We build driven axes for robots and machine tools. Most go to one large machinery maker, who reopens our price every year. We need an AC servo motor with a holding brake and an absolute position encoder, ready to bolt on.

Some axes are vertical, so the load must stay put when power fails. A cabinet relay switches 24 V to the brake. After weeks switched off, the axis must know its angle and its turns without homing; the cabinet holds a 2 Ah cell for this. The motor stands in air of up to 40 °C and in coolant splash, on an aluminium plate 300 x 300 x 20 mm. There is no blown air or cooling water. Its bolts are put in from behind the flange. Our existing cables end in a shell size 22 power plug with four contacts and in small two-pin and ten-pin plugs, and all must leave on one side.

| Need | Target or limit |
|---|---|
| Output, 200 V three-phase | 2 kW; 9.5 N m at 2,000 rpm, 28.6 N m peak, 3,000 rpm most |
| Holding torque, unpowered | 44 N m, with at most 1° of free play |
| Load at the shaft's end | 2,058 N radial, 980 N thrust either way |
| Life of each main bearing | 15,000 h at 2,000 rpm and half those loads |
| Mounting face | 176 mm square, pilot 114.3 +0/-0.025, four M12 on a 200 mm circle |
| Shaft | plain, 35 +0.010/0, 79 mm long, 75 usable |
| Length behind mounting face | 210 mm |
| Height of connectors above axis | 160 mm |
| Mass | 19 kg |
| Protection, plugs mated | IP67, except at the shaft's passage |
| Turn count on the cell | 2 years |
| Volume | 6,000 a year |
| Factory cost | €420 |

# The design

**Torque inside 210 mm**

The length limit shapes this motor. Behind the face I must fit two bearings, the active length, a 44 N m brake and an encoder. Torque grows with the square of the air gap's diameter but only in step with the stack's length, so I go wide and short: a stator bore of 110 mm and a stack of 40 mm. Rated torque then asks for 9.5 / (2π × 0.055² × 0.040) = 12.5 kPa of shear at the bore, which is modest for a magnet motor cooled only by its skin. A slimmer rotor would have less inertia. But my layout comes to 189 mm, and the limit allows 21 more. At the same shear, any bore under about 89 mm needs more stack than that.

The stator has twelve teeth and the rotor eight poles. Cogging repeats every 15°, so I split the magnets into two rows and turn one by 7.5°. The magnets are crowned neodymium segments bonded to a laminated core. At 3,000 rpm each 22 g magnet pulls outward with 0.022 × 0.0515 × 314² = 112 N. I don't leave that to glue, so an aramid band 0.3 mm thick holds each row. Their pull puts 8 × 112 / (2π × 6) = 24 MPa on it, where aramid tape bears hundreds. It leaves 0.7 mm of air to the stator.

Each tooth carries 138 turns of 0.71 mm wire, with four coils of a phase in parallel. At 10 A rated, each wire carries 2.5 A, or 6.3 A/mm². Moulded PBT insulators and aramid paper keep copper and core apart. A ring-shaped board joins the 24 coil ends, which saves wiring twelve coils by hand.

**A body that the bolts can pass**

The M12 bolts come in from behind, on a radius of 100 mm. A round body of 176 mm would clear them, but round a 164 mm stator it has only 6 mm of wall, too little for an M8 frame thread. A cross works. Its arms are 112 mm wide and hold the M8 screws on a 185 mm circle, while its recessed corners leave the bolts free. Behind the flange, the tightest place is the flat on the stator housing, 87.3 mm from the axis. That leaves 12.7 mm beside the bolt's axis for a head of 9 mm radius.

The stator housing has one section from end to end, so it is extruded in 6063, with grooves that add cooling surface. It is heated to 200 °C and dropped over the stator, which is 0.24 mm oversize. A 5 mm pin also keys the two. At peak torque it carries about 28.6 / 0.081 = 353 N, or 18 MPa in shear, should heat ever loosen the fit.

Flange, rear bracket and brake housing need rooms, pads and heavy screw corners, so they are castings. Iron would be stiff and cheap, but the bracket alone, about 1.1 kg in aluminium, would gain some 1.8 kg and use up nearly all the mass I have in hand. I choose A356. Pressure die-casting would make each piece cheaper, but 6,000 a year is few to carry three large pressure dies, and thick corners trap gas. Gravity dies suit the cost aim better. Each casting stays solid under a central riser and is bored through afterwards. The small power base, encoder base and cap have thinner walls and small dies, so those are pressure die-cast in A380.

**The load at the shaft's end**

The radial load acts 92 mm ahead of the front bearing's centre, and the bearings stand 68 mm apart. The front one therefore carries 160/68 = 2.35 times the load and the rear one 1.35 times. At half load that is 2,421 and 1,392 N. A 6208, rated at 32.5 kN, lasts (32,500/2,421)³ million turns, about 20,000 h at 2,000 rpm. Half the thrust, 490 N, is only a fifth of its radial load and hardly shortens that. A 6206 at 20.3 kN lasts about 26,000 h.

Thrust goes through the front bearing only. Its inner ring stands between a collar and a circlip, and a retainer with four M4 screws clamps its outer ring. The rear bearing slides against a wave washer, so the shaft can grow with heat. An O-ring round it stops its outer ring from creeping.

The shaft is C45. Where its 35 mm end meets the shoulder, it sees 2,058 × 0.075 = 154 N m, or 37 MPa of bending. At the circlip's groove, 83 mm from the end and 37.5 mm across, it is 33 MPa, or about 100 with a factor of 3 for the sharp notch. The shaft turns under this load, so fatigue governs, and C45 endures about 200 MPa at this size and finish.

**Holding on springs**

The brake must hold without power, so springs apply it and 24 V lifts it. Eight springs, each pressed from 23.7 to 17.8 mm, give 191 N each and 1,525 N together. Two friction faces at 55.5 mm mean radius give 68 N m at the lining's friction of 0.4, and still 44 N m at 0.26. A smaller disc at 40 mm would need about 2,120 N for the same torque, and 5% more once lifted. I estimate the hot coil's pull at 2,300 N, so almost nothing would be left. The large disc stays.

Ground spacers set the 0.3 mm air gap. The aluminium disc floats on a splined hub behind the rear bearing, so it can centre itself between the plates.

A vertical load falls if the hub's key gives way. An 18 mm key would have only 10 mm of flat length and about 3 mm of height in each part, and would see some 120 MPa at 44 N m and 180 at 68. So the key is 28 mm long and the hub 30 mm. At 44 N m the key carries 44 / 0.0125 = 3,520 N on 20 x 3 mm, or about 60 MPa, and at 68 N m about 90. The hub's rear end stands in the magnet body's bore, with 1 mm of air round it.

**Counting turns behind a hot brake**

A magnetic angle sensor on the shaft's end would be cheap, but it would sit right behind a coil whose stray field changes whenever the brake switches. I read a glass code disc optically instead.

Putting that disc on the motor's shaft would save two bearings and a coupling. But the lengths from the front bearing to the encoder add up to ±0.55 mm, and the disc runs only 1.5 mm above its detector board. So the encoder gets its own shaft and two 688 bearings. An Oldham coupling with 1.2 mm of end room takes up the error.

With the 5 V off, keeping the 50 mA emitter lit would empty the cell in 40 hours. A small ring magnet and a magnetic turn counter on the main board take over instead. They only count turns and don't measure the angle, so the brake's field matters far less. I estimate 12 µA.

**Leads and the way together**

The bracket is 29.5 mm long and the power receptacle's flange is 41 mm square. A separate base therefore carries the receptacle on a tower that overhangs the stator housing. Three phase leads rise through a window in the bracket, and the earth lead is screwed to the bracket beside it. The brake's leads leave through a slot in its magnet body. The encoder's five wires lie in a loop under the cap, so the cap can be lifted before the plug is pulled.

O-rings of 1.5 mm cord seal the five spigot joints. Six more close the screw holes in the brake housing's rear wall, and gaskets lie under the connectors. An FKM lip seal runs on the shaft.

The rotor is pressed into the flange's bearing first, then the stator is guided over it. Bracket, hub and finished brake follow. The brake is lifted with 24 V once its splines have met the hub. The power connector goes on, then the encoder. Direct current locks the rotor on one phase, the encoder stores that angle, and the cap closes. The oil seal goes in after that, from the front, where it can also be replaced. In service, cap, encoder and brake come off from the rear in that order. A new encoder needs its angle stored again.

**Against the brief**

- Output: to be tested. I expect about 1 N m per ampere. I also estimate 117 °C in the winding at rated load, against 155 °C for class F, and a heat run on the 300 x 300 x 20 mm plate in 40 °C air must confirm it.
- Holding torque: to be tested. Springs and linings give 44 N m down to a friction of 0.26, and the key then sees about 60 MPa.
- Free play: met at nominal sizes, about 0.5° (0.12 mm at the spline's 22.5 mm radius, 0.2 mm at the armature's 69 mm). The key's fit adds to that and has no tolerance yet; P9 slots in shaft and hub would keep it within 0.2°.
- Shaft load: met, about 100 MPa at the shaft's sharpest notch, half of what C45 endures, and 245 N of thrust per retainer screw, under a tenth of an M4's usual preload.
- Bearing life: met, about 20,000 h at the worse bearing, against 15,000.
- Mounting face and shaft: met, 176 mm square, pilot 114.3 +0/-0.025 and four holes for M12 on a 200 mm circle; shaft 35 +0.010/0, 79 mm long, 75 usable.
- Length: met, 189 mm of 210.
- Connectors: met, all three face one side and the tallest ends 141 mm above the axis, of 160 allowed. Whether the existing cables fit my 22-22 insert and CMV1 receptacles must still be asked of the buyer.
- Mass: met, 17 kg of 19.
- IP67: to be tested.
- Turn count: to be tested; 2 Ah at 12 µA is about 19 years.
- Volume: not shown yet. 6,000 a year is about 24 per working day, which suits gravity dies, but winding and assembly times have to be worked out.
- Cost: not costed, so the €420 stays open until parts and labour are priced, before release. Gravity dies, standard bearings, one insulator for both ends and one rotor sheet for both rows serve it.

I accept some weak spots. Under the full radial load the front bearing lasts only about 2,500 h. Before release, a test must prove the brake's torque and the hot coil's pull. The encoder's boards will run near 91 °C, so I order them with parts rated to 105 °C or more. The thick castings can hide small voids, so I have the first ones X-rayed.

design.py (build123d, millimetres) builds the pieces and their assembly, and ends with product, the parts list, where each made piece names the folder of its shop programs. Its other words: bodies: what moves as one, the first standing still; joins: how the copies of a body hold; joints: a tree, each at 0 in the pose drawn; after: joints that move first; stops: copies that meet at the end of a range; springs: their two ends; cables: drawn only; order: each copy with the way it comes from, and how far; show: about six seconds of the product at work; stands: false if it is held, hung or bolted down; mounted: what a wall, door or bench holds; part_of: the larger machine; in_place: wound, tied or threaded where it sits; carries: the load of its use; yearly: how many are made in a year; spec: the ratings, loads, sizes and flows of such a product; drives: what moves each axis; tolerances: datums, sizes and fits that matter, by piece. Part 1 of 3:

FILE: design.py
"""AC servo motor, 2 kW, 176 mm flange, with spring-applied brake and absolute optical encoder.

Pieces on the motor's axis are drawn with Z along the shaft toward the encoder and Y toward the connectors.
Angles about the axis count from X, the side of the brake connector. Turned contours are lists of (radius, z).
"""
from functools import cache
from math import cos, radians, sin, sqrt, tan

from build123d import *


# General
STOCK, SKIN = 0.5, 1  # left for machining on pressure and on gravity die castings
DRAFT, CORE_DRAFT, SHUT_OFF = 1, 2, 3
LEAD = 0.5  # lead-in chamfers
FAR, FRAME_REACH, ENCODER_REACH = 125, 107, 54  # radii beyond the corners of flange, frame and encoder
SPIGOT_L, SPIGOT_PLAY, SPIGOT_EDGE, SOCKET_L, SOCKET_LEAD = 4.5, 0.02, 0.3, 4.7, 1.3
CORD, GLAND_DEPTH, GLAND_W, GLAND_AT = 1.5, 1.2, 2, 1.6  # greased O-rings, stretched 2% into grooves of the spigots and squeezed 19%
PITCH = {2: 0.4, 2.5: 0.45, 3: 0.5, 4: 0.7, 5: 0.8, 6: 1, 8: 1.25}
CLEAR = {2: 2.4, 2.5: 2.9, 3: 3.4, 4: 4.5, 5: 5.5, 6: 6.6, 8: 9}
CAP_HEAD = {3: (5.5, 2.5), 4: (7, 3), 5: (8.5, 4), 6: (10, 5), 8: (13, 6)}  # ISO 4762: head, key
KNURLS, KNURL_DEPTH = 30, 0.15  # round the heads of the larger cap screws
PAN_HEAD = {2: (4, 1.6), 2.5: (5, 2.1), 3: (5.6, 2.4), 4: (8, 3.1)}  # ISO 7045: head, height
LOCK = {3: (5.6, 1), 4: (7, 1.2), 5: (8.8, 1.6), 8: (12.7, 2)}  # DIN 7980: outside, thickness
PLAIN_WASHER = (16, 8.4, 1.6)  # ISO 7089, M8: outside, bore, thickness

# The frame: a cross whose recessed corners let the mounting bolts pass
SIDE, ARM, ARM_R, RECESS_R, RECESS_FLAT = 176, 112, 2, 17, 11.5
HALF = SIDE / 2
TIE_PCD = 185
FLANGE_TIES, BRACKET_TIES = (30, 120, 210, 300), (60, 150, 240, 330)
TIE_CORE_D, THREAD_CORE_D, THREAD_CORE_L, PIN_DRAFT = 7.5, 5.5, 16, 1.5  # core pins in the castings' heavy corners, drilled out afterwards

# Front flange, to the 176 mm servo face: pilot 114.3 +0/-0.025, four holes for M12 on a 200 circle
FLANGE_T, FLANGE_L, FLANGE_CORNERS = 18, 21, 230
PILOT_D, PILOT_H = 114.3, 3
MOUNT_PCD, MOUNT_D, MOUNT_ANGLES = 200, 13.5, (45, 135, 225, 315)
POCKET_W, POCKET_DEPTH = 19, 12
FLANGE_FLOOR, FLANGE_ROOM_D, FLANGE_HUB_D, RIB_W, FLANGE_RIB_TOP = 4, 156, 91, 4, 15
FRONT_BORE, FRONT_OD, FRONT_W, FRONT_X = 40, 80, 18, 4  # bearing 6208
SEAL_OD, SEAL_W, SEAL_LIP_D = 62, 5, 56  # the spread circlip passes the empty seat
RETAINER_OD, RETAINER_ID, RETAINER_T, RETAINER_PCD, RETAINER_NIP = 106, 70, 3, 93, 0.15
RETAINER_THREAD, RETAINER_SINK_D, RETAINER_HEAD_D = 10.5, 9.2, 8.96

# Stator housing
HOUSING_L = 52
FRONT_SPIGOT_D, REAR_SPIGOT_D, HOUSING_SHOULDER_D = 162, 165, 161  # both sockets are finished with the stator shrunk in
BAND_W, BAND_DEPTH = 29, 2
GROOVE_W, GROOVES = 6, ((20.2, 3), (28.6, 5.5), (37, 8.5))  # centre, depth
TIE_THREAD = 21
STATOR_PIN_D, STATOR_PIN_L, STATOR_PIN_GRIP, STATOR_PIN_Z, STATOR_PIN_ANGLE = 5, 8, 0.02, 41, 225  # clocks and keys the stator
RECESS_FLOOR = (ARM + RECESS_FLAT) / sqrt(2)

# Stator, 12 teeth
STATOR_D, STATOR_BORE, SHEET_T, SHEETS, STACK_X, STATOR_SHRINK = 164, 110, 0.5, 80, 28, 0.24
STACK_L = SHEETS * SHEET_T
TEETH, TOOTH_W, SHOE_BACK, YOKE_FLAT, SLOT_MOUTH = 12, 15, 57, 72, 4
TOOTH_ANGLES = tuple(360 / TEETH * (k + 0.5) for k in range(TEETH))
INTERLOCK_D, INTERLOCK_GRIP, INTERLOCK_H, INTERLOCK_PCD, KEY_NOTCH_W, KEY_NOTCH_DEPTH = 2, 0.01, 0.25, 158.5, 5.1, 3
LINER_T, LINER_LIP = 0.25, 55.5
STUD_D, STUD_H, STUD_HOLE, STUD_PCD, STUD_ANGLES = 3, 3, 3.4, 148, (45, 135, 195, 345)
INSULATOR_D, INSULATOR_BORE, INSULATOR_T, INSULATOR_H, CHEEK_T, CHEEK_W, CHEEK_H = 154, 110.6, 2.5, 11, 1.4, 22, 9.5
LINER_L = STACK_L + 2 * INSULATOR_T
PEG_W, PEG_H, PEG_ANGLES = 4, 2, (30, 150, 240)
COIL_END, NEEDLE_GAP = 7, 3
BOARD_T, RING_BOARD_ID, COIL_PAD_R, COIL_PAD_SIDE, COIL_HOLE = 1.6, 110, 66, 4, 1.1
TERMINALS, TERMINAL_PIN, TERMINAL_RISE, TERMINAL_L = ((-7.5, 61), (0, 61), (7.5, 61)), 2, 2.6, 7

# Rotor, 8 poles in two staggered rows
POLES, CORE_D, CORE_BORE, CORE_SHRINK, STAGGER = 8, 98, 45, 0.06, 7.5
MAGNET_H, MAGNET_EDGE, POLE_RIB_W, POLE_RIB_H, BAND_T = 5, 1.7, 1.5, 1, 0.3
BALANCE_D, BALANCE_T, BALANCE_PCD, BALANCE_HOLE = 104, 2, 84, 6
JIG_HOLE, JIG_POLES, INTERLOCK_POLES = 5, (0, 4), (1, 3, 5, 7)

# Shaft
SHAFT_D, SHAFT_L, SHAFT_USABLE, SHAFT_FILLET, CENTRE_D = 35, 79, 75, 1.2, 6
COLLAR_D, SHOULDER_D, BEARING_GRIP = 49, 38, 0.01
HUB_BORE, HUB_X, HUB_L, HUB_PLAY, HUB_END_PLAY = 25, 97, 30, 0.02, 0.2
KEY_W, KEY_H, KEY_L, KEY_DEPTH, HUB_KEY_DEPTH = 8, 7, 28, 4, 3.3  # DIN 6885 A
CLIP_GROOVE_D, CLIP_GROOVE_W, CLIP_T, CLIP_BACK, CLIP_EAR = 23.9, 1.3, 1.2, 3, 4.4  # DIN 471 for 25
THRUST_GROOVE_D, THRUST_GROOVE_W, THRUST_CLIP_T, THRUST_CLIP_BACK, THRUST_CLIP_EAR = 37.5, 1.85, 1.75, 4.4, 6  # DIN 471 for 40
TAIL_D, TAIL_X, TAIL_END, TONGUE, TONGUE_L = 14, 132, 142, 3, 4

# Rear bracket
BRACKET_L = 29.5
BRACKET_SPIGOT_L = 4  # the front one ends clear of a stator pack that is one sheet too long
BRACKET_ROOM_D, BRACKET_HUB_D, BRACKET_HUB_FLOOR, BRACKET_HOLE, RISER_PAD_D = 158, 73, 4, 36, 80
WEB_AT_HUB, WEB_AT_RIM = (9, 21.5), (11.5, 18)  # its front and back: the web thickens toward the hub, so that the rim freezes first
TERMINAL_BAY, TERMINAL_BAY_AT, TERMINAL_BAY_FLOOR = (26, 20, 3), 65, 15  # keeps the web clear of the phase terminals
REAR_BORE, REAR_OD, REAR_W, REAR_SLIDE, WAVE_ROOM = 30, 62, 16, 0.02, 2  # bearing 6206
CREEP_RING_Z = 4  # an O-ring keeps the sliding outer ring from turning in the warm seat
WINDOW_W, WINDOW_L, WINDOW_Z, WINDOW_R = 30, 9, 8.5, 3.5
EARTH_Z, EARTH_THREAD, EARTH_RIB_W, BASE_THREAD = 18, 7.5, 12, 10.5
LUG_T, LUG_REACH, LUG_H, LUG_ANGLE = 0.8, 8, 7, 112  # the earth lug
WAVE_OD, WAVE_ID, WAVE_T, WAVES = 61, 51, 0.5, 4

# Brake housing
CASE_L, CASE_SEAT, NOTCH_R, HEAD_ROOM_R, HEAD_ROOM_L, COVERED_ROOM_R, COVERED_ROOM_L = 42, 31, 9.5, 8, 12, 7.6, 10.7
CASE_WALL, CASE_HOLE = 7, 30
FEED_PAD_D, FEED_PAD_H = 156, 4  # a cone of stock on the rear wall feeds the corners and is turned off
PLUG_CORE_D, PLUG_CORE_FLOOR = 12, 75  # a side core hollows the corner under the receptacle
BRAKE_PCD, BRAKE_ANGLES = 138, (30, 150, 270)
BRAKE_THREAD, SCREW_SEAL_BORE = 16.3, 9
BRAKE_PLUG_Z, BRAKE_PLUG_SIDE, PLUG_PAD, PLUG_PAD_H = 22, 43.5, 26.5, 89.5
LOW_PAD_FROM, LOW_PAD_L, LOW_PAD_H, PAD_R = 20, 11, 88.8, 2.5

# Brake
MAGNET_BODY_D, MAGNET_BODY_BORE, MAGNET_BODY_T, COIL_GROOVE, COIL_DEPTH, GROOVE_R, FORGE_DRAFT = 156, 50, 21, (42.5, 62), 14, 3, 5
MAGNET_BODY_PLAY, COIL_TOP, POTTING_SIDE, POTTING_FLOOR = 0.08, 1, 0.8, 0.6
SPRINGS, SPRING_PCD, SPRING_D, SPRING_WIRE, SPRING_POCKET, SPRING_FREE, SPRING_COILS = 8, 69, 10, 1.8, 17.5, 23.7, 6
AIR_GAP, PLATE_D, ARMATURE_T, ARMATURE_BORE, PLATE_T, PLATE_BORE = 0.3, 154, 7.6, 52, 4.6, 90
DISC_D, DISC_T, LINING_D, LINING_BORE, LINING_T, LINING_BOND, LINING_PLAY = 126, 2.4, 124, 98, 2.5, 0.05, 0.4
BOSS_D, BOSS_FRONT, BOSS_REAR, BOSS_LEAD = 58, -6.5, 4, 1.2
LINED_T = DISC_T + 2 * (LINING_T + LINING_BOND)  # ground to +/-0.03 after bonding
SPLINES, SPLINE_ROOT, SPLINE_D, SPLINE_W, SPLINE_PLAY = 8, 42, 48, 8, 0.12  # the sizes of ISO 14, 8 x 42 x 48, with rounded corners
NOSE_L, NOSE_D, NOSE_LAND, SPLINE_POINT = 4, 36, 0.2, 1.6
SPACER_D, SPACER_BORE, SPACER_EDGE, SPACER_PLAY, SPACER_ANGLES = 10, 6.4, 0.3, 0.2, (0, 120, 240)
SPACER_L = AIR_GAP + ARMATURE_T + LINED_T
BRAKE_LEAD_ANGLE, LEAD_SLOT_W, LEAD_SLOT_DEPTH, SPRING_HOLE = 60, 8, 11, 10.5

# Power connector base and receptacle: MS3102, shell size 22, thread 1 3/8-18
FOOT_L, FOOT_W, FOOT_T, FOOT_R, FOOT_SCREWS = 29, 82, 5.5, 2.5, (19, 72)
WASHER_PLATE, WASHER_PLATE_T, PLATE_SEAT_R = 11, 1, 6.2
TOWER_X, TOWER_W, TOWER_H, TOWER_BOW, SHOULDER_W, SHOULDER_H = -10.5, 43, 31, 2.5, 55, 13
TOWER_BORE, TOWER_FLOOR, DUCT_X, DUCT_L, DUCT_W = 33, 4, -1, 19, 37
BASE_GASKET_W, BASE_GASKET_T, BASE_GASKET_ROOM = 47, 1, 0.8
POWER_FLANGE, POWER_HOLES, POWER_FLANGE_T, POWER_SHELL_D, POWER_SHELL_BORE, POWER_H = 41, 31.75, 3, 34.9, 31, 21.5
POWER_PIN_D, POWER_PIN_PITCH, POWER_PIN_TOP, POWER_BACK, POWER_CUP = 3.6, 10.2, 17, 5, 9
POWER_INSERT_D, POWER_INSERT_TOP = 28, 4
GASKET_T, GASKET_ROOM, POWER_THREAD = 0.6, 0.5, 6.5

# Brake and encoder receptacles
SMALL_FLANGE, SMALL_HOLES, SMALL_FLANGE_T, SMALL_THREAD_D, SMALL_NOSE_D, SMALL_BORE, SMALL_H = 23.5, 17.5, 1.5, 15.5, 13.5, 11.5, 10
SMALL_BACK, SMALL_CUP, SMALL_HOLE, SMALL_THREAD = 5, 7, 14, 4.8
PLUG_SHAFT, CAP_SHAFT = 28, 11  # depths of their holes
PIN_COLLAR, PIN_COLLAR_L = 0.6, 2
BRAKE_PIN_D, BRAKE_PINS = 1.2, ((-2.2, 0), (2.2, 0))
ENCODER_PIN_D, ENCODER_PINS = 0.8, [(x, 2.4 * (k - (n - 1) / 2)) for x, n in ((2.4, 3), (0, 4), (-2.4, 3)) for k in range(n)]
DUST_CAP_D, DUST_CAP_H, DUST_CAP_WALL, DUST_CAP_RIM, DUST_CAP_GRIP = 18.2, 8.5, 1.3, 0.4, 0.3

# Encoder
ENCODER_BASE_L, ENCODER_D, BLOCK_W, BLOCK_H, LUG_R, EAR_L = 19, 81, 53, 41.5, 4.5, 17.5
ENCODER_PCD, ENCODER_ANGLES, CAP_PCD, CAP_ANGLES = 96, (11, 131, 251), 92, (56, 146, 236, 326)
CAP_D, CAP_L, CAP_FLANGE_T, CAP_WALL, CAP_PAD_W, CAP_PAD_H, ENCODER_PLUG_Z = 78, 25.5, 3.5, 2.5, 24.5, 43, 13.5
CAP_TAB, CAP_TAB_AT = 16, (25.5, 31)
PRY_W, PRY_H, PRY_FLOOR, PRY_ANGLES = 10, 1.5, 38, (195, 345)  # notches for levering the cap off
REGISTER_D, CAP_THREAD, BLOCK_CORE_D, BLOCK_CORES = 72, 7.5, 5.5, ((-23.5, 35.5), (21, 36.5))
SMALL_BEARING_BORE, SMALL_BEARING_OD, SMALL_BEARING_W, BOND_PLAY = 8, 16, 5, 0.02  # bearing 688
BEARING_SPACER_L, BEARING_SPACER_D, BEARING_SPACER_BORE = 5, 15.9, 14  # parts the outer rings only; the front inner ring is bonded under a 15 N weight
COUPLING_L, COUPLING_END_PLAY, TONGUE_PLAY, JAW_HOLLOW, JAW_HOLLOW_PCD = 10, 0.6, 0.15, (6.5, 2, 0.8), 8
CRUSH_RIB_D, CRUSH_RIB_PITCH, CRUSH = 2, 6, 0.06  # greased ribs in the coupling's slots grip the tongues free of backlash
CODE_D, CODE_T, CODE_SEAT, CODE_HUB_D, CODE_PLAY, TRACK_R = 40, 1, 2.5, 18, 0.15, 16.5  # the play lets the track be centred
TURN_MAGNET_D, TURN_MAGNET_T = 12, 2
EMITTER_D, EMITTER_L, EMITTER_LENS, EMITTER_FLANGE_D, EMITTER_FLANGE_T = 4.7, 5.2, 1.2, 5.4, 0.4  # TO-46
DUST_RING_D, DUST_RING_T, DUST_RING_H, DUST_RING_PCD, DUST_RING_ANGLES, DUST_RING_THREAD = 64, 1.5, 8, 58, (0, 120, 240), 5.2
HOLDER_W, HOLDER_Z, HOLDER_TOP, EMITTER_LEGS, MAIN_BOARD_D, MAIN_BOARD_TOP = 8, 5, 10, 4, 66, 31
DETECTOR_T, DETECTOR_SCREWS, DETECTOR_THREAD, DETECTOR_PLUG = 1, ((-7, -25), (4, -26)), 3.7, (14, -21.5)
LINK_PLUG, HARNESS_PLUG, EMITTER_PADS = (14, -11), (0, 22), (0, -8)  # mouths of the main board's plugs
HARNESS_LOOP = 15

# Stations behind the mounting face
HOUSING_X = FLANGE_L
BRACKET_X = HOUSING_X + HOUSING_L
CASE_X = BRACKET_X + BRACKET_L
ENCODER_X = CASE_X + CASE_L
CAP_X = ENCODER_X + ENCODER_BASE_L
DECK_Z = ENCODER_BASE_L + SPIGOT_L
DECK_X = ENCODER_X + DECK_Z
STACK_END = STACK_X + STACK_L
RING_BOARD_X = STACK_END + INSULATOR_H
CASE_FLOOR = CASE_L - CASE_WALL
POLE_X = CASE_X + CASE_FLOOR - MAGNET_BODY_T
ARMATURE_X = POLE_X - AIR_GAP - ARMATURE_T
DISC_X = ARMATURE_X - (LINED_T + DISC_T) / 2
PLATE_X = POLE_X - SPACER_L - PLATE_T
CLIP_X = HUB_X + HUB_L + HUB_END_PLAY
BASE_X = BRACKET_X + BRACKET_L / 2
COUPLING_X = TAIL_END - TONGUE_L + COUPLING_END_PLAY
ENCODER_TIP = COUPLING_X + COUPLING_L + COUPLING_END_PLAY - TONGUE_L - DECK_X
ENCODER_END = CODE_SEAT + CODE_T + TURN_MAGNET_T
BRAKE_LEAD_Z = CASE_X + BRAKE_PLUG_Z - POLE_X
ON_FLOOR, UNDER = (Align.CENTER, Align.CENTER, Align.MIN), (Align.CENTER, Align.CENTER, Align.MAX)


def turned_by(x, y, angle):
    a = radians(angle)
    return x * cos(a) - y * sin(a), x * sin(a) + y * cos(a)


def on_circle(pcd, angles):
    return [turned_by(pcd / 2, 0, a) for a in angles]


def evenly(count, first=0):
    return [first + 360 / count * k for k in range(count)]


def corners(along_x, along_y, x=0, y=0):
    return [(x + i * along_x / 2, y + j * along_y / 2) for i, j in ((1, 1), (-1, 1), (-1, -1), (1, -1))]


def lean(depth, angle=CORE_DRAFT):
    return depth * tan(radians(angle))


def spigot(d, face, way, inside_d, reach, length=SPIGOT_L):
    """Contour of a spigot that stands out of a joint face, and of that face."""
    r, tip = (d - SPIGOT_PLAY) / 2, face + way * length
    return [(inside_d / 2 - 1, tip), (r - SPIGOT_EDGE, tip), (r, tip - way * SPIGOT_EDGE), (r, face), (reach, face)]


def socket(d, face, way):
    """Contour of the mouth that takes a spigot, with a lead-in of 21 degrees for its O-ring."""
    return [(d / 2 + LEAD, face), (d / 2, face + way * SOCKET_LEAD), (d / 2, face + way * SOCKET_L)]


HUB_END = FRONT_X + FRONT_W - RETAINER_NIP
SEAL_FLOOR = SEAL_W - PILOT_H
FLANGE_FRONT = [(SEAL_OD / 2 - 2, -PILOT_H), (PILOT_D / 2 - LEAD, -PILOT_H), (PILOT_D / 2, LEAD - PILOT_H), (PILOT_D / 2, 0), (FLANGE_CORNERS / 2 + 2, 0)]
FLANGE_REAR = spigot(FRONT_SPIGOT_D, FLANGE_L, 1, FLANGE_ROOM_D, FRAME_REACH)
FLANGE_BEARING_SEAT = [(RETAINER_OD / 2 + 6, HUB_END), (FRONT_OD / 2 + LEAD, HUB_END), (FRONT_OD / 2, HUB_END - LEAD), (FRONT_OD / 2, FRONT_X),
                       (RETAINER_ID / 2, FRONT_X), (RETAINER_ID / 2 - 2, FRONT_X - LEAD), (SEAL_LIP_D / 2, FRONT_X - LEAD), (SEAL_LIP_D / 2, SEAL_FLOOR - 1.5)]
FLANGE_SEAL_SEAT = [(SEAL_OD / 2 + LEAD, -PILOT_H), (SEAL_OD / 2, LEAD - PILOT_H), (SEAL_OD / 2, SEAL_FLOOR), (SEAL_LIP_D / 2 - 1, SEAL_FLOOR)]
HOUSING_FRONT = [*socket(FRONT_SPIGOT_D, 0, 1), (HOUSING_SHOULDER_D / 2, SPIGOT_L + LEAD)]
HOUSING_REAR = [*socket(REAR_SPIGOT_D, HOUSING_L, -1), (STATOR_D / 2, STACK_END - HOUSING_X)]
HOUSING_BORE = [(STATOR_D / 2, STACK_X - HOUSING_X), (HOUSING_SHOULDER_D / 2, STACK_X - HOUSING_X), (HOUSING_SHOULDER_D / 2, -1)]
BRACKET_FRONT = spigot(REAR_SPIGOT_D, 0, -1, BRACKET_ROOM_D, FRAME_REACH, BRACKET_SPIGOT_L)
BRACKET_REAR = spigot(REAR_SPIGOT_D, BRACKET_L, 1, BRACKET_ROOM_D, FRAME_REACH)
REAR_SEAT_R, SMALL_SEAT_R = (REAR_OD + REAR_SLIDE) / 2, (SMALL_BEARING_OD + BOND_PLAY) / 2
BRACKET_HUB_END = REAR_W + WAVE_ROOM + BRACKET_HUB_FLOOR
BRACKET_BEARING_SEAT = [(BRACKET_HUB_D / 2 + 2, 0), (REAR_SEAT_R + LEAD, 0), (REAR_SEAT_R, LEAD), (REAR_SEAT_R, REAR_W + WAVE_ROOM), (BRACKET_HOLE / 2 - 1, REAR_W + WAVE_ROOM)]
BRACKET_PASSAGE = [(RISER_PAD_D / 2 + 2, BRACKET_HUB_END), (BRACKET_HOLE / 2 + LEAD, BRACKET_HUB_END), (BRACKET_HOLE / 2, BRACKET_HUB_END - LEAD), (BRACKET_HOLE / 2, REAR_W)]
CASE_BORE = [*socket(REAR_SPIGOT_D, 0, 1), (REAR_SPIGOT_D / 2 - 1.5, SOCKET_L + 1.5)]
CASE_BRAKE_SEAT = [(MAGNET_BODY_D / 2 + 1, CASE_FLOOR - 4.5), (MAGNET_BODY_D / 2, CASE_FLOOR - 3.5), (MAGNET_BODY_D / 2, CASE_FLOOR), (CASE_HOLE / 2 - 1, CASE_FLOOR)]
CASE_PASSAGE = [(CASE_HOLE / 2, CASE_FLOOR - SKIN), (CASE_HOLE / 2, CASE_L + SPIGOT_L + 2 * SKIN)]
CASE_REAR = spigot(REGISTER_D, CASE_L, 1, CASE_HOLE, FRAME_REACH)
WALL_HOLES = on_circle(BRAKE_PCD, BRAKE_ANGLES) + on_circle(ENCODER_PCD, ENCODER_ANGLES)  # through the rear wall; an O-ring closes each
MAGNET_BODY_RIM = [((MAGNET_BODY_D - MAGNET_BODY_PLAY) / 2 - under, z) for under, z in ((1, MAGNET_BODY_T), (0, MAGNET_BODY_T - 1), (0, 10.5), (0.5, 10), (0.5, 0))]
ENCODER_SOCKET = [*socket(REGISTER_D, 0, 1), (REGISTER_D / 2 - 1.5, SOCKET_L + 1.5)]
ENCODER_DECK = spigot(REGISTER_D, ENCODER_BASE_L, 1, SMALL_BEARING_OD - 2, ENCODER_REACH)
ENCODER_BEARING_FLOOR = DECK_Z - 2 * SMALL_BEARING_W - BEARING_SPACER_L
ENCODER_HUB_Z = ENCODER_BEARING_FLOOR - 2
ENCODER_BEARING_SEAT = [(SMALL_SEAT_R + 0.3, DECK_Z), (SMALL_SEAT_R, DECK_Z - 0.3), (SMALL_SEAT_R, ENCODER_BEARING_FLOOR),
                        (SMALL_SEAT_R - 1, ENCODER_BEARING_FLOOR), (SMALL_SEAT_R - 1, ENCODER_BEARING_FLOOR - 3)]


# Features

def revolved(points, mode=Mode.ADD, rounds=(), radius=1.5):
    """A section turned about Z; rounds are the numbers of its filleted corners."""
    with BuildSketch(Plane.XZ) as section:
        Polygon(*points, align=None)
        if rounds:
            fillet([section.vertices().sort_by_distance((*points[k], 0))[0] for k in rounds], radius)
    revolve(section.sketch, Axis.Z, mode=mode)


def turn_off(contour, way):
    """Takes away what lies beyond an outside contour, toward +Z (way 1) or -Z (way -1)."""
    clear = contour[0][1] + 2 * way
    revolved([*contour, (contour[-1][0], clear), (contour[0][0], clear)], Mode.SUBTRACT)


def bore_out(contour, way):
    """Takes away what lies inside a contour that opens toward +Z (way 1) or -Z (way -1)."""
    clear = contour[0][1] + way
    revolved([*contour, (0, contour[-1][1]), (0, clear), (contour[0][0], clear)], Mode.SUBTRACT)


def groove(outside, inside, start, width):
    revolved([(inside / 2, start), (outside / 2, start), (outside / 2, start + width), (inside / 2, start + width)], Mode.SUBTRACT)


def gland(d, face, way):
    """The groove of a spigot's O-ring."""
    groove(d + 1, d - 2 * GLAND_DEPTH, face + way * GLAND_AT - GLAND_W / 2, GLAND_W)


def drafted(sketch, start, end, angle=DRAFT, mode=Mode.ADD):
    """An outline at the height start, narrowing toward the height end."""
    for face in sketch.faces():
        face = face if face.normal_at().Z * (end - start) > 0 else -face
        extrude(Pos(0, 0, start) * face, abs(end - start), taper=angle, mode=mode)


def pins(places, d, start, end, angle=CORE_DRAFT, mode=Mode.SUBTRACT):
    """Cored holes or bosses, d across at the height start and narrowing toward end."""
    radii = (d / 2, d / 2 - lean(abs(end - start), angle))
    with Locations(*[(x, y, min(start, end)) for x, y in places]):
        Cone(*radii[::1 if end > start else -1], abs(end - start), align=ON_FLOOR, mode=mode)


def tie_cores(angles, front, rear):
    """Holes for frame screws, cored by a pin of each half of the die."""
    for face in (front, rear):
        pins(on_circle(TIE_PCD, angles), TIE_CORE_D, face, (front + rear) / 2, PIN_DRAFT)


def drill(plane, places, d, depth):
    """Holes that go down from a plane."""
    with Locations(*[plane.location * Pos(x, y) for x, y in places]):
        Cylinder(d / 2, depth, align=UNDER, mode=Mode.SUBTRACT)


def tap_drill_depth(size, depth):
    return depth + 2 * PITCH[size]


def tap(plane, places, size, depth):
    """Blind tapped holes, with the tap drill's run-out."""
    drill(plane, places, size, depth)
    drill(plane, places, size - PITCH[size], tap_drill_depth(size, depth))


def rear_face(z):
    return Plane.XY.offset(z)


def top_face(height):
    """A face on the connectors' side; its x runs along the motor and its y across."""
    return Plane((0, height, 0), x_dir=(0, 0, 1), z_dir=(0, 1, 0))


def cross_outline():
    with BuildSketch() as cross:
        RectangleRounded(SIDE, ARM, ARM_R)
        RectangleRounded(ARM, SIDE, ARM_R)
        fillet(cross.vertices().sort_by_distance((0, 0, 0))[:4], RECESS_R)
    return cross.sketch


def corner_notches(angles, radius):
    """Room for screw heads, open to both sides of an arm's corner."""
    size = 4 * radius
    with BuildSketch() as notches:
        with Locations(*[(x + radius * x / abs(x), y + radius * y / abs(y)) for x, y in on_circle(TIE_PCD, angles)]):
            RectangleRounded(size, size, radius)
    return notches.sketch


def ribs(inner, outer, angles):
    with BuildSketch() as star:
        with Locations(*[Rot(0, 0, a) * Pos((inner + outer) / 2, 0) for a in angles]):
            Rectangle(outer - inner, RIB_W)
    return star.sketch


def rounded(length, width, radius, places=((0, 0),)):
    with BuildSketch() as pads:
        with Locations(*places):
            RectangleRounded(length, width, radius)
    return pads.sketch


def ring(outside, bore, thickness):
    with BuildPart() as piece:
        with BuildSketch():
            Circle(outside / 2)
            Circle(bore / 2, mode=Mode.SUBTRACT)
        extrude(amount=thickness)
    return piece.part


# The frame

def flange_pockets():
    """Room for the heads of the frame screws, open to the flange's sides."""
    x, y = on_circle(TIE_PCD, FLANGE_TIES)[0]
    with BuildSketch() as slots:
        with Locations(*[Rot(0, 0, a) * Pos(x + POCKET_W / 4, y) for a in evenly(4)]):
            SlotCenterToCenter(POCKET_W / 2, POCKET_W)
    with BuildPart() as pockets:
        drafted(slots.sketch, -SKIN, POCKET_DEPTH, SHUT_OFF)
    return pockets.part


@cache
def front_flange_casting():
    tip, hub, bore = FLANGE_L + SPIGOT_L + SKIN, HUB_END + SKIN, FRONT_OD / 2 - SKIN
    pilot, room, spigot_r = PILOT_D / 2 + SKIN, FLANGE_ROOM_D / 2, FRONT_SPIGOT_D / 2 + SKIN
    with BuildSketch() as plate:
        Rectangle(SIDE, SIDE)
        Circle(FLANGE_CORNERS / 2, mode=Mode.INTERSECT)
        fillet(plate.vertices(), ARM_R)
    with BuildPart() as recesses:
        drafted(rounded(ARM, ARM, RECESS_R, corners(2 * ARM, 2 * ARM)), FLANGE_L + SKIN, FLANGE_T, 3)
        fillet(recesses.edges().group_by(Axis.Z)[0], ARM_R)
    with BuildPart() as casting:
        drafted(plate.sketch, -SKIN, FLANGE_L + SKIN)
        add(recesses.part, mode=Mode.SUBTRACT)
        revolved([(0, -PILOT_H - SKIN), (pilot, -PILOT_H - SKIN), (pilot + 0.2, 0), (0, 0)])
        revolved([(0, FLANGE_L), (spigot_r + 0.2, FLANGE_L), (spigot_r, tip), (0, tip)])
        # room for the end turns, round the bearing's hub
        revolved([(0, tip), (room, tip), (room - lean(tip - FLANGE_FLOOR), FLANGE_FLOOR), (FLANGE_HUB_D / 2 + lean(hub - FLANGE_FLOOR), FLANGE_FLOOR),
                  (FLANGE_HUB_D / 2, hub), (0, hub)], Mode.SUBTRACT, (2, 3))
        drafted(ribs(FLANGE_HUB_D / 2 - 1, room + 1, evenly(8, 22.5)), FLANGE_FLOOR - 1, FLANGE_RIB_TOP, CORE_DRAFT)
        pins(on_circle(RETAINER_PCD, MOUNT_ANGLES), 14, FLANGE_FLOOR - 1, hub, mode=Mode.ADD)
        # the bearing's seat is cored blind, so that the pilot is solid under the riser
        revolved([(0, hub), (bore, hub), (bore - 0.5, FRONT_X + SKIN), (SEAL_LIP_D / 2 - SKIN, FRONT_X + SKIN), (SEAL_LIP_D / 2 - SKIN - 0.3, SEAL_FLOOR - SKIN),
                  (0, SEAL_FLOOR - SKIN)], Mode.SUBTRACT)
        add(flange_pockets(), mode=Mode.SUBTRACT)
        pins(on_circle(MOUNT_PCD, MOUNT_ANGLES), MOUNT_D - 2 * SKIN, -SKIN, FLANGE_T, 1.5)
    return casting.part


def make_front_flange():
    with BuildPart() as flange:
        add(front_flange_casting())
        turn_off(FLANGE_FRONT, -1)
        turn_off(FLANGE_REAR, 1)
        gland(FRONT_SPIGOT_D, FLANGE_L, 1)
        bore_out(FLANGE_BEARING_SEAT, 1)
        bore_out(FLANGE_SEAL_SEAT, -1)
        drill(rear_face(FLANGE_T), on_circle(MOUNT_PCD, MOUNT_ANGLES), MOUNT_D, FLANGE_T)
        drill(rear_face(FLANGE_L), on_circle(TIE_PCD, FLANGE_TIES), CLEAR[8], FLANGE_L)
        tap(rear_face(HUB_END), on_circle(RETAINER_PCD, MOUNT_ANGLES), 4, RETAINER_THREAD)
    return flange.part


@cache
def housing_section():
    """The extruded profile, with stock in its bore."""
    with BuildSketch() as section:
        Rectangle(SIDE, ARM)
        Rectangle(ARM, SIDE)
        chamfer(section.vertices().sort_by_distance((0, 0, 0))[:4], RECESS_FLAT)
        fillet(section.vertices(), ARM_R)
        with PolarLocations(HALF, 4):
            RectangleRounded(2 * BAND_DEPTH, BAND_W, 1, mode=Mode.SUBTRACT)
            for centre, depth in GROOVES:
                with Locations((0, centre), (0, -centre)):
                    RectangleRounded(2 * depth, GROOVE_W, 1, mode=Mode.SUBTRACT)
        Circle(FRONT_SPIGOT_D / 2 - 1, mode=Mode.SUBTRACT)
    return section.sketch


def stator_pin_seat():
    """On the flat of a lower corner recess."""
    return Plane((*turned_by(RECESS_FLOOR, 0, STATOR_PIN_ANGLE), STATOR_PIN_Z), z_dir=(*turned_by(1, 0, STATOR_PIN_ANGLE), 0))


def make_stator_housing():
    with BuildPart() as housing:
        extrude(housing_section(), HOUSING_L)
        bore_out(HOUSING_REAR + HOUSING_BORE, 1)
        bore_out(HOUSING_FRONT, -1)
        drill(stator_pin_seat(), [(0, 0)], STATOR_PIN_D - STATOR_PIN_GRIP, STATOR_PIN_L)
        tap(rear_face(HOUSING_L), on_circle(TIE_PCD, BRACKET_TIES), 8, TIE_THREAD)
        tap(Plane.YX, [(y, x) for x, y in on_circle(TIE_PCD, FLANGE_TIES)], 8, TIE_THREAD)
    return housing.part


@cache
def rear_bracket_casting():
    front, rear, spigot_r = -SPIGOT_L - SKIN, BRACKET_L + SPIGOT_L + SKIN, REAR_SPIGOT_D / 2 + SKIN
    room, hub, bore, floor = BRACKET_ROOM_D / 2, BRACKET_HUB_D / 2, REAR_OD / 2 - SKIN, REAR_W + WAVE_ROOM - SKIN
    (root, root_back), (web, back) = WEB_AT_HUB, WEB_AT_RIM
    with BuildSketch() as outline:
        add(cross_outline())
        with Locations((0, HALF)):
            Trapezoid(FOOT_W + 4, 3.2, 45)  # stock for the seat of the power base
    with BuildPart() as casting:
        drafted(outline.sketch, -SKIN, BRACKET_L + SKIN)
        revolved([(0, front), (spigot_r, front), (spigot_r + 0.2, 0), (spigot_r + 0.2, BRACKET_L), (spigot_r, rear), (0, rear)])
        # the winding's room and the bearing's seat in front of the web, the brake's room behind it; the hub is solid under the riser
        revolved([(0, front), (room, front), (room - lean(web - front), web), (hub + lean(root + SKIN), root), (hub, -SKIN),
                  (bore, -SKIN), (bore - 0.5, floor), (0, floor)], Mode.SUBTRACT, (2, 3))
        revolved([(0, rear), (room, rear), (room - lean(rear - back), back), (RISER_PAD_D / 2 + 1, root_back), (RISER_PAD_D / 2, BRACKET_HUB_END + SKIN),
                  (0, BRACKET_HUB_END + SKIN)], Mode.SUBTRACT, (2,))
        drafted(rounded(*TERMINAL_BAY, [(0, TERMINAL_BAY_AT)]), root, TERMINAL_BAY_FLOOR, 3, Mode.SUBTRACT)
        drafted(rounded(EARTH_RIB_W, room - hub + 4, 1, [(0, (hub + room) / 2)]), back - 1, BRACKET_HUB_END - 0.3, 3)  # behind the bay and under the earth screw
        tie_cores(BRACKET_TIES, -SKIN, BRACKET_L + SKIN)
        pins(on_circle(TIE_PCD, FLANGE_TIES), THREAD_CORE_D, BRACKET_L + SKIN, BRACKET_L + SKIN - THREAD_CORE_L, PIN_DRAFT)
    return casting.part


def make_rear_bracket():
    with BuildPart() as bracket:
        add(rear_bracket_casting())
        turn_off(BRACKET_FRONT, -1)
        turn_off(BRACKET_REAR, 1)
        gland(REAR_SPIGOT_D, 0, -1)
        gland(REAR_SPIGOT_D, BRACKET_L, 1)
        bore_out(BRACKET_BEARING_SEAT, -1)
        bore_out(BRACKET_PASSAGE, 1)
        groove(REAR_OD + 2 * GLAND_DEPTH, REAR_OD - 1, CREEP_RING_Z - GLAND_W / 2, GLAND_W)
        split(bisect_by=top_face(HALF), keep=Keep.BOTTOM)
        extrude(top_face(HALF) * rounded(WINDOW_L, WINDOW_W, WINDOW_R, [(WINDOW_Z, 0)]), -14, mode=Mode.SUBTRACT)
        drill(rear_face(BRACKET_L), on_circle(TIE_PCD, BRACKET_TIES), CLEAR[8], BRACKET_L)
        tap(rear_face(BRACKET_L), on_circle(TIE_PCD, FLANGE_TIES), 8, TIE_THREAD)
        tap(top_face(HALF), corners(*FOOT_SCREWS, BRACKET_L / 2), 5, BASE_THREAD)
        tap(top_face(HALF), [(EARTH_Z, 0)], 4, EARTH_THREAD)
    return bracket.part


def head_rooms():
    """Room for the heads of the bracket screws; the one beside the brake receptacle is covered."""
    with BuildPart() as rooms:
        drafted(corner_notches(BRACKET_TIES[1:], HEAD_ROOM_R), -SKIN, HEAD_ROOM_L, SHUT_OFF)
        pins(on_circle(TIE_PCD, BRACKET_TIES[:1]), 2 * COVERED_ROOM_R, -SKIN, COVERED_ROOM_L, mode=Mode.ADD)
    return rooms.part


def case_pad(width, middle, top, end):
    """A raised pad that runs back from the brake housing's joint face and ends in round corners."""
    with BuildSketch() as section:
        with Locations((middle, top)):
            Rectangle(width, 7, align=(Align.CENTER, Align.MAX))
    with BuildPart() as pad:
        drafted(section.sketch, -SKIN, end)
        fillet(pad.edges().group_by(Axis.Z)[-1].filter_by(Axis.Y), PAD_R)
    return pad.part


def plug_core():
    """The die's side core, where the way for the brake leads is drilled."""
    tip = PLUG_CORE_D / 2 - lean(PLUG_PAD_H - PLUG_CORE_FLOOR)
    with BuildPart() as core:
        with Locations(top_face(PLUG_CORE_FLOOR).location * Pos(BRAKE_PLUG_Z, BRAKE_PLUG_SIDE)):
            Cone(tip, tip + lean(HALF), HALF, align=ON_FLOOR)
    return core.part


@cache
def brake_housing_casting():
    room, floor, tip = REAR_SPIGOT_D / 2 - SKIN, CASE_FLOOR - SKIN, CASE_L + SPIGOT_L + SKIN
    seat, register = MAGNET_BODY_D / 2 - SKIN, REGISTER_D / 2 + SKIN
    pad_from, pad_top = BRAKE_PLUG_SIDE - PLUG_PAD / 2, PLUG_PAD_H + SKIN + 0.7
    with BuildPart() as casting:
        drafted(cross_outline(), -SKIN, CASE_L + SKIN)
        # pads for the receptacle and over the covered bracket screw
        add(case_pad(PLUG_PAD, BRAKE_PLUG_SIDE, pad_top, BRAKE_PLUG_Z + PLUG_PAD / 2))
        add(case_pad(2 * (pad_from - LOW_PAD_FROM), pad_from, LOW_PAD_H + SKIN, LOW_PAD_L))
        revolved([(0, CASE_L + SKIN), (FEED_PAD_D / 2, CASE_L + SKIN), (register + 0.2, CASE_L + SKIN + FEED_PAD_H), (register, tip), (0, tip)])  # solid under the riser
        revolved([(0, -SKIN), (room, -SKIN), (room - lean(CASE_FLOOR - 4), CASE_FLOOR - 4), (seat, CASE_FLOOR - 4), (seat - 0.3, floor), (0, floor)], Mode.SUBTRACT, (2,), 1)
        drafted(corner_notches(FLANGE_TIES, NOTCH_R), CASE_L + SKIN, CASE_SEAT, CORE_DRAFT, Mode.SUBTRACT)
        add(head_rooms(), mode=Mode.SUBTRACT)
        add(plug_core(), mode=Mode.SUBTRACT)
        tie_cores(FLANGE_TIES, -SKIN, CASE_SEAT)
    return casting.part


def make_brake_housing():
    with BuildPart() as case:
        add(brake_housing_casting())
        split(bisect_by=Plane.XY, keep=Keep.TOP)
        turn_off(CASE_REAR, 1)
        gland(REGISTER_D, CASE_L, 1)
        bore_out(CASE_BORE, -1)
        bore_out(CASE_BRAKE_SEAT, -1)
        bore_out(CASE_PASSAGE, -1)
        split(bisect_by=top_face(PLUG_PAD_H), keep=Keep.BOTTOM)
        with BuildSketch(top_face(LOW_PAD_H)):
            with Locations((0, BRAKE_PLUG_SIDE)):
                Rectangle(2 * LOW_PAD_L + 2, 60)
            with Locations((BRAKE_PLUG_Z, BRAKE_PLUG_SIDE)):
                Rectangle(PLUG_PAD, PLUG_PAD, mode=Mode.SUBTRACT)
        extrude(amount=2, mode=Mode.SUBTRACT)
        drill(rear_face(CASE_SEAT), on_circle(TIE_PCD, FLANGE_TIES), CLEAR[8], CASE_SEAT)
        drill(rear_face(CASE_L), on_circle(BRAKE_PCD, BRAKE_ANGLES), CLEAR[8], CASE_WALL)
        drill(rear_face(CASE_L), on_circle(ENCODER_PCD, ENCODER_ANGLES), 4, CASE_WALL)  # M4
        drill(top_face(PLUG_PAD_H), [(BRAKE_PLUG_Z, BRAKE_PLUG_SIDE)], SMALL_HOLE, PLUG_SHAFT)
        tap(top_face(PLUG_PAD_H), corners(SMALL_HOLES, SMALL_HOLES, BRAKE_PLUG_Z, BRAKE_PLUG_SIDE), 3, SMALL_THREAD)
    return case.part


# Connectors

def duct_outline():
    return rounded(DUCT_L, DUCT_W, 4, [(DUCT_X, 0)])


def duct():
    """The leads' way up from the bracket's window, and the cores of the tower's front corners."""
    with BuildPart() as room:
        drafted(duct_outline(), -STOCK, TOWER_H - 10, 3)
        pins(corners(POWER_HOLES + 2, POWER_HOLES + 1, TOWER_X)[1:3], 5, -STOCK, TOWER_H - 11, mode=Mode.ADD)
    return room.part


@cache
def power_base_casting():
    half, top = TOWER_W / 2, TOWER_H + STOCK
    shoulder_l = TOWER_X + half + FOOT_L / 2 - 1.5
    with BuildSketch() as tower:
        with BuildLine():
            Polyline((TOWER_X - half, -half), (TOWER_X + half, -half), (TOWER_X + half, half), (TOWER_X - half, half))
            ThreePointArc((TOWER_X - half, half), (TOWER_X - half - TOWER_BOW, 0), (TOWER_X - half, -half))
        make_face()
        fillet(tower.vertices(), ARM_R)
    with BuildPart() as casting:
        drafted(rounded(shoulder_l, SHOULDER_W, 5, [(shoulder_l / 2 + 0.7 - FOOT_L / 2, 0)]), 0, SHOULDER_H, CORE_DRAFT)
        fillet(casting.edges().group_by(Axis.Z)[-1], 4)
        drafted(rounded(FOOT_L, FOOT_W, FOOT_R), -STOCK, FOOT_T, CORE_DRAFT)
        drafted(tower.sketch, -STOCK, top)
        drafted(rounded(TOWER_BORE, TOWER_BORE, 11, [(TOWER_X, 0)]), top, TOWER_FLOOR, CORE_DRAFT, Mode.SUBTRACT)
        add(duct(), mode=Mode.SUBTRACT)
    return casting.part


def make_power_base():
    with BuildPart() as base:
        add(power_base_casting())
        split(bisect_by=Plane.XY, keep=Keep.TOP)
        split(bisect_by=rear_face(TOWER_H), keep=Keep.BOTTOM)
        Box(FAR, BASE_GASKET_W + 1, BASE_GASKET_ROOM, align=ON_FLOOR, mode=Mode.SUBTRACT)
        # corner seats of the washer plates
        seats = rounded(2 * WASHER_PLATE + 0.4, 2 * WASHER_PLATE + 0.4, PLATE_SEAT_R, corners(FOOT_L, FOOT_W))
        extrude(rear_face(FOOT_T - WASHER_PLATE_T) * seats, 2, mode=Mode.SUBTRACT)
        drill(rear_face(FOOT_T), corners(*FOOT_SCREWS), CLEAR[5], FOOT_T)
        tap(rear_face(TOWER_H), corners(POWER_HOLES, POWER_HOLES, TOWER_X), 3, POWER_THREAD)
    return base.part


def make_washer_plate():
    outer = (FOOT_L - FOOT_SCREWS[0]) / 2
    with BuildPart() as plate:
        with BuildSketch() as outline:
            with Locations((outer, outer)):
                Rectangle(WASHER_PLATE, WASHER_PLATE, align=Align.MAX)
            fillet(outline.vertices().sort_by_distance((-FAR, -FAR, 0))[0], WASHER_PLATE - outer)
            fillet(outline.vertices().sort_by_distance((FAR, FAR, 0))[0], FOOT_R)
            fillet([outline.vertices().sort_by_distance((s * FAR, -s * FAR, 0))[0] for s in (1, -1)], 0.5)
            Circle(CLEAR[5] / 2, mode=Mode.SUBTRACT)
        extrude(amount=WASHER_PLATE_T)
    return plate.part


def make_base_gasket():
    with BuildPart() as gasket:
        with BuildSketch():
            RectangleRounded(FOOT_L, BASE_GASKET_W, 2)
            add(duct_outline(), mode=Mode.SUBTRACT)
        extrude(amount=BASE_GASKET_T)
    return gasket.part


def square_flange(side, holes, bore, thickness):
    with BuildPart() as flange:
        with BuildSketch():
            RectangleRounded(side, side, (side - holes) / 2 - 0.5)
            Circle(bore / 2, mode=Mode.SUBTRACT)
            with Locations(*corners(holes, holes)):
                Circle(1.6, mode=Mode.SUBTRACT)
        extrude(amount=thickness)
    return flange.part


def thread_crests(d, start, pitch, turns):
    return [(d / 2 - depth * pitch, start + (k + along) * pitch) for k in range(turns) for depth, along in ((0, 0), (0.45, 0.35), (0, 0.7))]


def make_power_receptacle():
    shell, bore, back = POWER_SHELL_D / 2, POWER_SHELL_BORE / 2, TOWER_BORE / 2 - 0.6
    with BuildPart() as receptacle:
        add(square_flange(POWER_FLANGE, POWER_HOLES, POWER_SHELL_BORE - 2, POWER_FLANGE_T))
        revolved([(POWER_INSERT_D / 2, -POWER_BACK), (back, -POWER_BACK), (back, 1), (shell, 1), *thread_crests(POWER_SHELL_D, 5.5, 25.4 / 18, 10),
                  (shell, POWER_H - 0.7), (shell - 0.7, POWER_H), (bore, POWER_H), (bore, POWER_INSERT_TOP + 2), (POWER_INSERT_D / 2, POWER_INSERT_TOP + 2)])
        with Locations((0.3 - bore, 0, POWER_INSERT_TOP)):
            Box(2, 2, POWER_H - POWER_INSERT_TOP - 1.5, align=ON_FLOOR)  # polarising key
    return receptacle.part


def make_power_insert():
    places = corners(POWER_PIN_PITCH, POWER_PIN_PITCH)
    with BuildPart() as insert:
        with BuildSketch(rear_face(-POWER_BACK)):
            Circle(POWER_INSERT_D / 2)
        extrude(amount=POWER_BACK + POWER_INSERT_TOP)
        with Locations(*[(x, y, POWER_INSERT_TOP) for x, y in places]):
            Cone(3.6, 3.1, 1.2, align=ON_FLOOR)
        with Locations(*places):
            add(make_power_pin(), mode=Mode.SUBTRACT)
    return insert.part

def contact_pin(d, below, above):
    """Its collar is moulded into the insert."""
    with BuildPart() as pin:
        with Locations((0, 0, -below)):
            Cylinder(d / 2, below + above, align=ON_FLOOR)
        fillet(pin.edges().sort_by(Axis.Z)[-1], 0.45 * d)
        Cylinder(d / 2 + PIN_COLLAR, PIN_COLLAR_L, align=UNDER)
    return pin.part


def make_power_pin():
    return contact_pin(POWER_PIN_D, POWER_CUP, POWER_PIN_TOP)


def make_power_gasket():
    return square_flange(POWER_FLANGE, POWER_HOLES, TOWER_BORE, GASKET_T)


def make_small_gasket():
    return square_flange(SMALL_FLANGE, SMALL_HOLES, SMALL_HOLE, GASKET_T)


def small_receptacle():
    thread, nose, bore = SMALL_THREAD_D / 2, SMALL_NOSE_D / 2, SMALL_BORE / 2
    with BuildPart() as shell:
        add(square_flange(SMALL_FLANGE, SMALL_HOLES, SMALL_BORE, SMALL_FLANGE_T))
        revolved([(bore, -SMALL_BACK), (nose, -SMALL_BACK), (nose, 1), (thread, 1), *thread_crests(SMALL_THREAD_D, 3.5, 0.75, 3),
                  (thread, 6.5), (nose, 7), (nose, SMALL_H - 0.3), (nose - 0.3, SMALL_H), (bore, SMALL_H)])
        with Locations((0, -bore, 2)):
            Box(2, 1.4, SMALL_H - 2.5, align=ON_FLOOR)  # polarising key
    return shell.part


def make_brake_receptacle():
    return small_receptacle()


def make_encoder_receptacle():
    return small_receptacle()


def small_insert(places, pin):
    with BuildPart() as insert:
        with BuildSketch(rear_face(-SMALL_BACK)):
            Circle(SMALL_BORE / 2)
        extrude(amount=SMALL_BACK + 1)
        with Locations(*places):
            add(pin, mode=Mode.SUBTRACT)
    return insert.part


def make_brake_insert():
    return small_insert(BRAKE_PINS, make_brake_pin())


def make_encoder_insert():
    return small_insert(ENCODER_PINS, make_encoder_pin())


def make_brake_pin():
    return contact_pin(BRAKE_PIN_D, SMALL_CUP, 6)


def make_encoder_pin():
    return contact_pin(ENCODER_PIN_D, SMALL_CUP, 6)


def make_dust_cap():
    outside, bore, roof = DUST_CAP_D / 2, (SMALL_THREAD_D - DUST_CAP_GRIP) / 2, DUST_CAP_H - DUST_CAP_WALL
    with BuildPart() as cap:
        revolved([(bore + 0.4, 0), (outside + DUST_CAP_RIM, 0), (outside + DUST_CAP_RIM - 0.05, 1.2), (outside, 1.2), (outside - 0.25, DUST_CAP_H), (outside - 2, DUST_CAP_H),
                  (outside - 2.5, DUST_CAP_H - 0.3), (0, DUST_CAP_H - 0.3), (0, roof), (bore - 0.05, roof), (bore + 0.03, 0.5)], rounds=(4,), radius=1)
    return cap.part


# Encoder housing

def encoder_outline():
    with BuildSketch() as outline:
        Circle(ENCODER_D / 2)
        RectangleRounded(BLOCK_W, BLOCK_H, 2, align=(Align.CENTER, Align.MIN))
    return outline.sketch


def lugs(pcd, angles):
    with BuildSketch() as ears:
        with Locations(*[Rot(0, 0, a) * Pos(pcd / 2 - 5, 0) for a in angles]):
            SlotCenterToCenter(10, 2 * LUG_R)
    return ears.sketch


@cache
def encoder_base_casting():
    room, deck, bore = REGISTER_D / 2 - 0.4, DECK_Z + STOCK, SMALL_BEARING_OD / 2 - 0.3
    step, roof, hub = ENCODER_BASE_L - 3.5, DECK_Z - 5, ENCODER_HUB_Z
    with BuildSketch() as ears:
        add(lugs(ENCODER_PCD, ENCODER_ANGLES))
        with Locations(on_circle(ENCODER_PCD, ENCODER_ANGLES)[1]):
            Rectangle(2 * LUG_R, 2 * LUG_R, align=(Align.MIN, Align.CENTER))  # joins this ear to the block
    with BuildPart() as casting:
        drafted(encoder_outline(), -STOCK, ENCODER_BASE_L + STOCK)
        drafted(lugs(CAP_PCD, CAP_ANGLES), -STOCK, ENCODER_BASE_L + STOCK)
        drafted(ears.sketch, -STOCK, EAR_L)
        pins(BLOCK_CORES, BLOCK_CORE_D, -STOCK, EAR_L - 2)
        revolved([(0, ENCODER_BASE_L), (REGISTER_D / 2 + 0.7, ENCODER_BASE_L), (REGISTER_D / 2 + STOCK, deck), (0, deck)])
        # the coupling's room, round the hub of the bearings
        revolved([(0, -STOCK), (room, -STOCK), (room - 0.6, step), (25, step), (22, roof), (12.5, roof), (12, hub), (0, hub)], Mode.SUBTRACT, (2, 3, 4, 5))
        revolved([(0, deck), (bore, deck), (bore - 0.5, ENCODER_BEARING_FLOOR + STOCK), (bore - 1, ENCODER_BEARING_FLOOR + STOCK), (bore - 1.3, hub), (0, hub)], Mode.SUBTRACT)
    return casting.part


def make_encoder_base():
    with BuildPart() as base:
        add(encoder_base_casting())
        split(bisect_by=Plane.XY, keep=Keep.TOP)
        turn_off(ENCODER_DECK, 1)
        gland(REGISTER_D, ENCODER_BASE_L, 1)
        bore_out(ENCODER_SOCKET, -1)
        bore_out(ENCODER_BEARING_SEAT, 1)
        drill(rear_face(EAR_L), on_circle(ENCODER_PCD, ENCODER_ANGLES), CLEAR[4], EAR_L)
        tap(rear_face(ENCODER_BASE_L), on_circle(CAP_PCD, CAP_ANGLES), 3, CAP_THREAD)
        tap(rear_face(DECK_Z), on_circle(DUST_RING_PCD, DUST_RING_ANGLES), 2.5, DUST_RING_THREAD)
        tap(rear_face(DECK_Z), DETECTOR_SCREWS, 2, DETECTOR_THREAD)
    return base.part


@cache
def encoder_cap_casting():
    room, roof = REGISTER_D / 2 - 0.4, CAP_L - CAP_WALL
    with BuildPart() as casting:
        revolved([(0, 0), (CAP_D / 2, 0), (CAP_D / 2 - lean(CAP_L, DRAFT), CAP_L), (0, CAP_L)], rounds=(2,), radius=2.5)
        drafted(encoder_outline(), -STOCK, CAP_FLANGE_T, 3)
        drafted(lugs(CAP_PCD, CAP_ANGLES), -STOCK, CAP_FLANGE_T, 3)
        drafted(rounded(CAP_TAB, CAP_TAB, PAD_R, [CAP_TAB_AT]), -STOCK, CAP_FLANGE_T, 3)
        drafted(rounded(CAP_PAD_W, 14, 1, [(0, CAP_PAD_H - 6)]), -STOCK, CAP_L)
        revolved([(0, -STOCK), (room, -STOCK), (room - lean(roof), roof), (0, roof)], Mode.SUBTRACT, (2,))
    return casting.part


def make_encoder_cap():
    with BuildPart() as cap:
        add(encoder_cap_casting())
        split(bisect_by=Plane.XY, keep=Keep.TOP)
        bore_out(ENCODER_SOCKET, -1)
        split(bisect_by=top_face(CAP_PAD_H), keep=Keep.BOTTOM)
        drill(rear_face(PRY_H), on_circle(2 * PRY_FLOOR + PRY_W, PRY_ANGLES), PRY_W, PRY_H)
        drill(rear_face(CAP_FLANGE_T), on_circle(CAP_PCD, CAP_ANGLES), CLEAR[3], CAP_FLANGE_T)
        drill(top_face(CAP_PAD_H), [(ENCODER_PLUG_Z, 0)], SMALL_HOLE, CAP_SHAFT)
        tap(top_face(CAP_PAD_H), corners(SMALL_HOLES, SMALL_HOLES, ENCODER_PLUG_Z), 3, SMALL_THREAD)
    return cap.part


# Screws and washers

def hex_socket(top, key, depth):
    with BuildSketch(rear_face(top)) as hexagon:
        RegularPolygon(key / 2, 6, major_radius=False)
    extrude(hexagon.sketch, -depth, mode=Mode.SUBTRACT)


def cap_screw(size, length, knurled=False):
    head, key = CAP_HEAD[size]
    tip, edge = min(0.12 * size, 0.6), size / 10
    with BuildPart() as screw:
        revolved([(0, -length), (size / 2 - tip, -length), (size / 2, tip - length), (size / 2, 0), (head / 2, 0), (head / 2, size - edge), (head / 2 - edge, size), (0, size)])
        hex_socket(size, key, 0.55 * size)
        if knurled:
            with BuildSketch(rear_face(size / 4)):
                with PolarLocations(head / 2, KNURLS, 180 / KNURLS):
                    Rectangle(2 * KNURL_DEPTH, head / KNURLS)
            extrude(amount=size, mode=Mode.SUBTRACT)
    return screw.part


def pan_screw(size, length):
    head, height = PAN_HEAD[size]
    tip = 0.12 * size
    with BuildPart() as screw:
        revolved([(0, -length), (size / 2 - tip, -length), (size / 2, tip - length), (size / 2, 0), (head / 2, 0), (head / 2, height), (0, height)], rounds=(5,), radius=0.55 * height)
        with BuildSketch(rear_face(height)):
            Rectangle(size, size / 4)
            Rectangle(size / 4, size)
        extrude(amount=-0.6 * height, mode=Mode.SUBTRACT)
    return screw.part


def lock_washer(size):
    outside, thickness = LOCK[size]
    with BuildPart() as washer:
        add(ring(outside, size + 0.1, thickness))
        with Locations((outside / 2, 0)):
            Box(outside, 0.4, 3 * thickness, mode=Mode.SUBTRACT)
    return washer.part


def make_short_frame_screw():
    return cap_screw(8, 25, knurled=True)


def make_long_frame_screw():
    return cap_screw(8, 50, knurled=True)


def make_plate_screw():
    """ISO 7380, M6 x 30."""
    with BuildPart() as screw:
        revolved([(0, -30), (2.4, -30), (3, -29.4), (3, 0), (5.25, 0), (5.25, 3.3), (0, 3.3)], rounds=(5,), radius=2.8)
        hex_socket(3.3, 4, 2.1)
    return screw.part


def make_base_screw():
    return cap_screw(5, 16, knurled=True)


def make_retainer_screw():
    """ISO 10642, M4 x 12."""
    head = RETAINER_HEAD_D / 2
    with BuildPart() as screw:
        revolved([(0, -12), (1.6, -12), (2, -11.6), (2, 2 - head), (head, 0), (0, 0)])
        hex_socket(0, 2.5, 1.5)
    return screw.part


def make_earth_screw():
    return cap_screw(4, 8)


def make_power_screw():
    return cap_screw(3, 10)


def make_encoder_screw():
    return pan_screw(4, 25)


def make_cap_screw():
    return pan_screw(3, 10)


def make_receptacle_screw():
    return cap_screw(3, 6)


def make_board_screw():
    return pan_screw(2.5, 14)


def make_detector_screw():
    return pan_screw(2, 4)


def make_plain_washer():
    return ring(*PLAIN_WASHER)


def make_lock_washer_m8():
    return lock_washer(8)


def make_lock_washer_m5():
    return lock_washer(5)


def make_lock_washer_m4():
    return lock_washer(4)


def make_lock_washer_m3():
    return lock_washer(3)
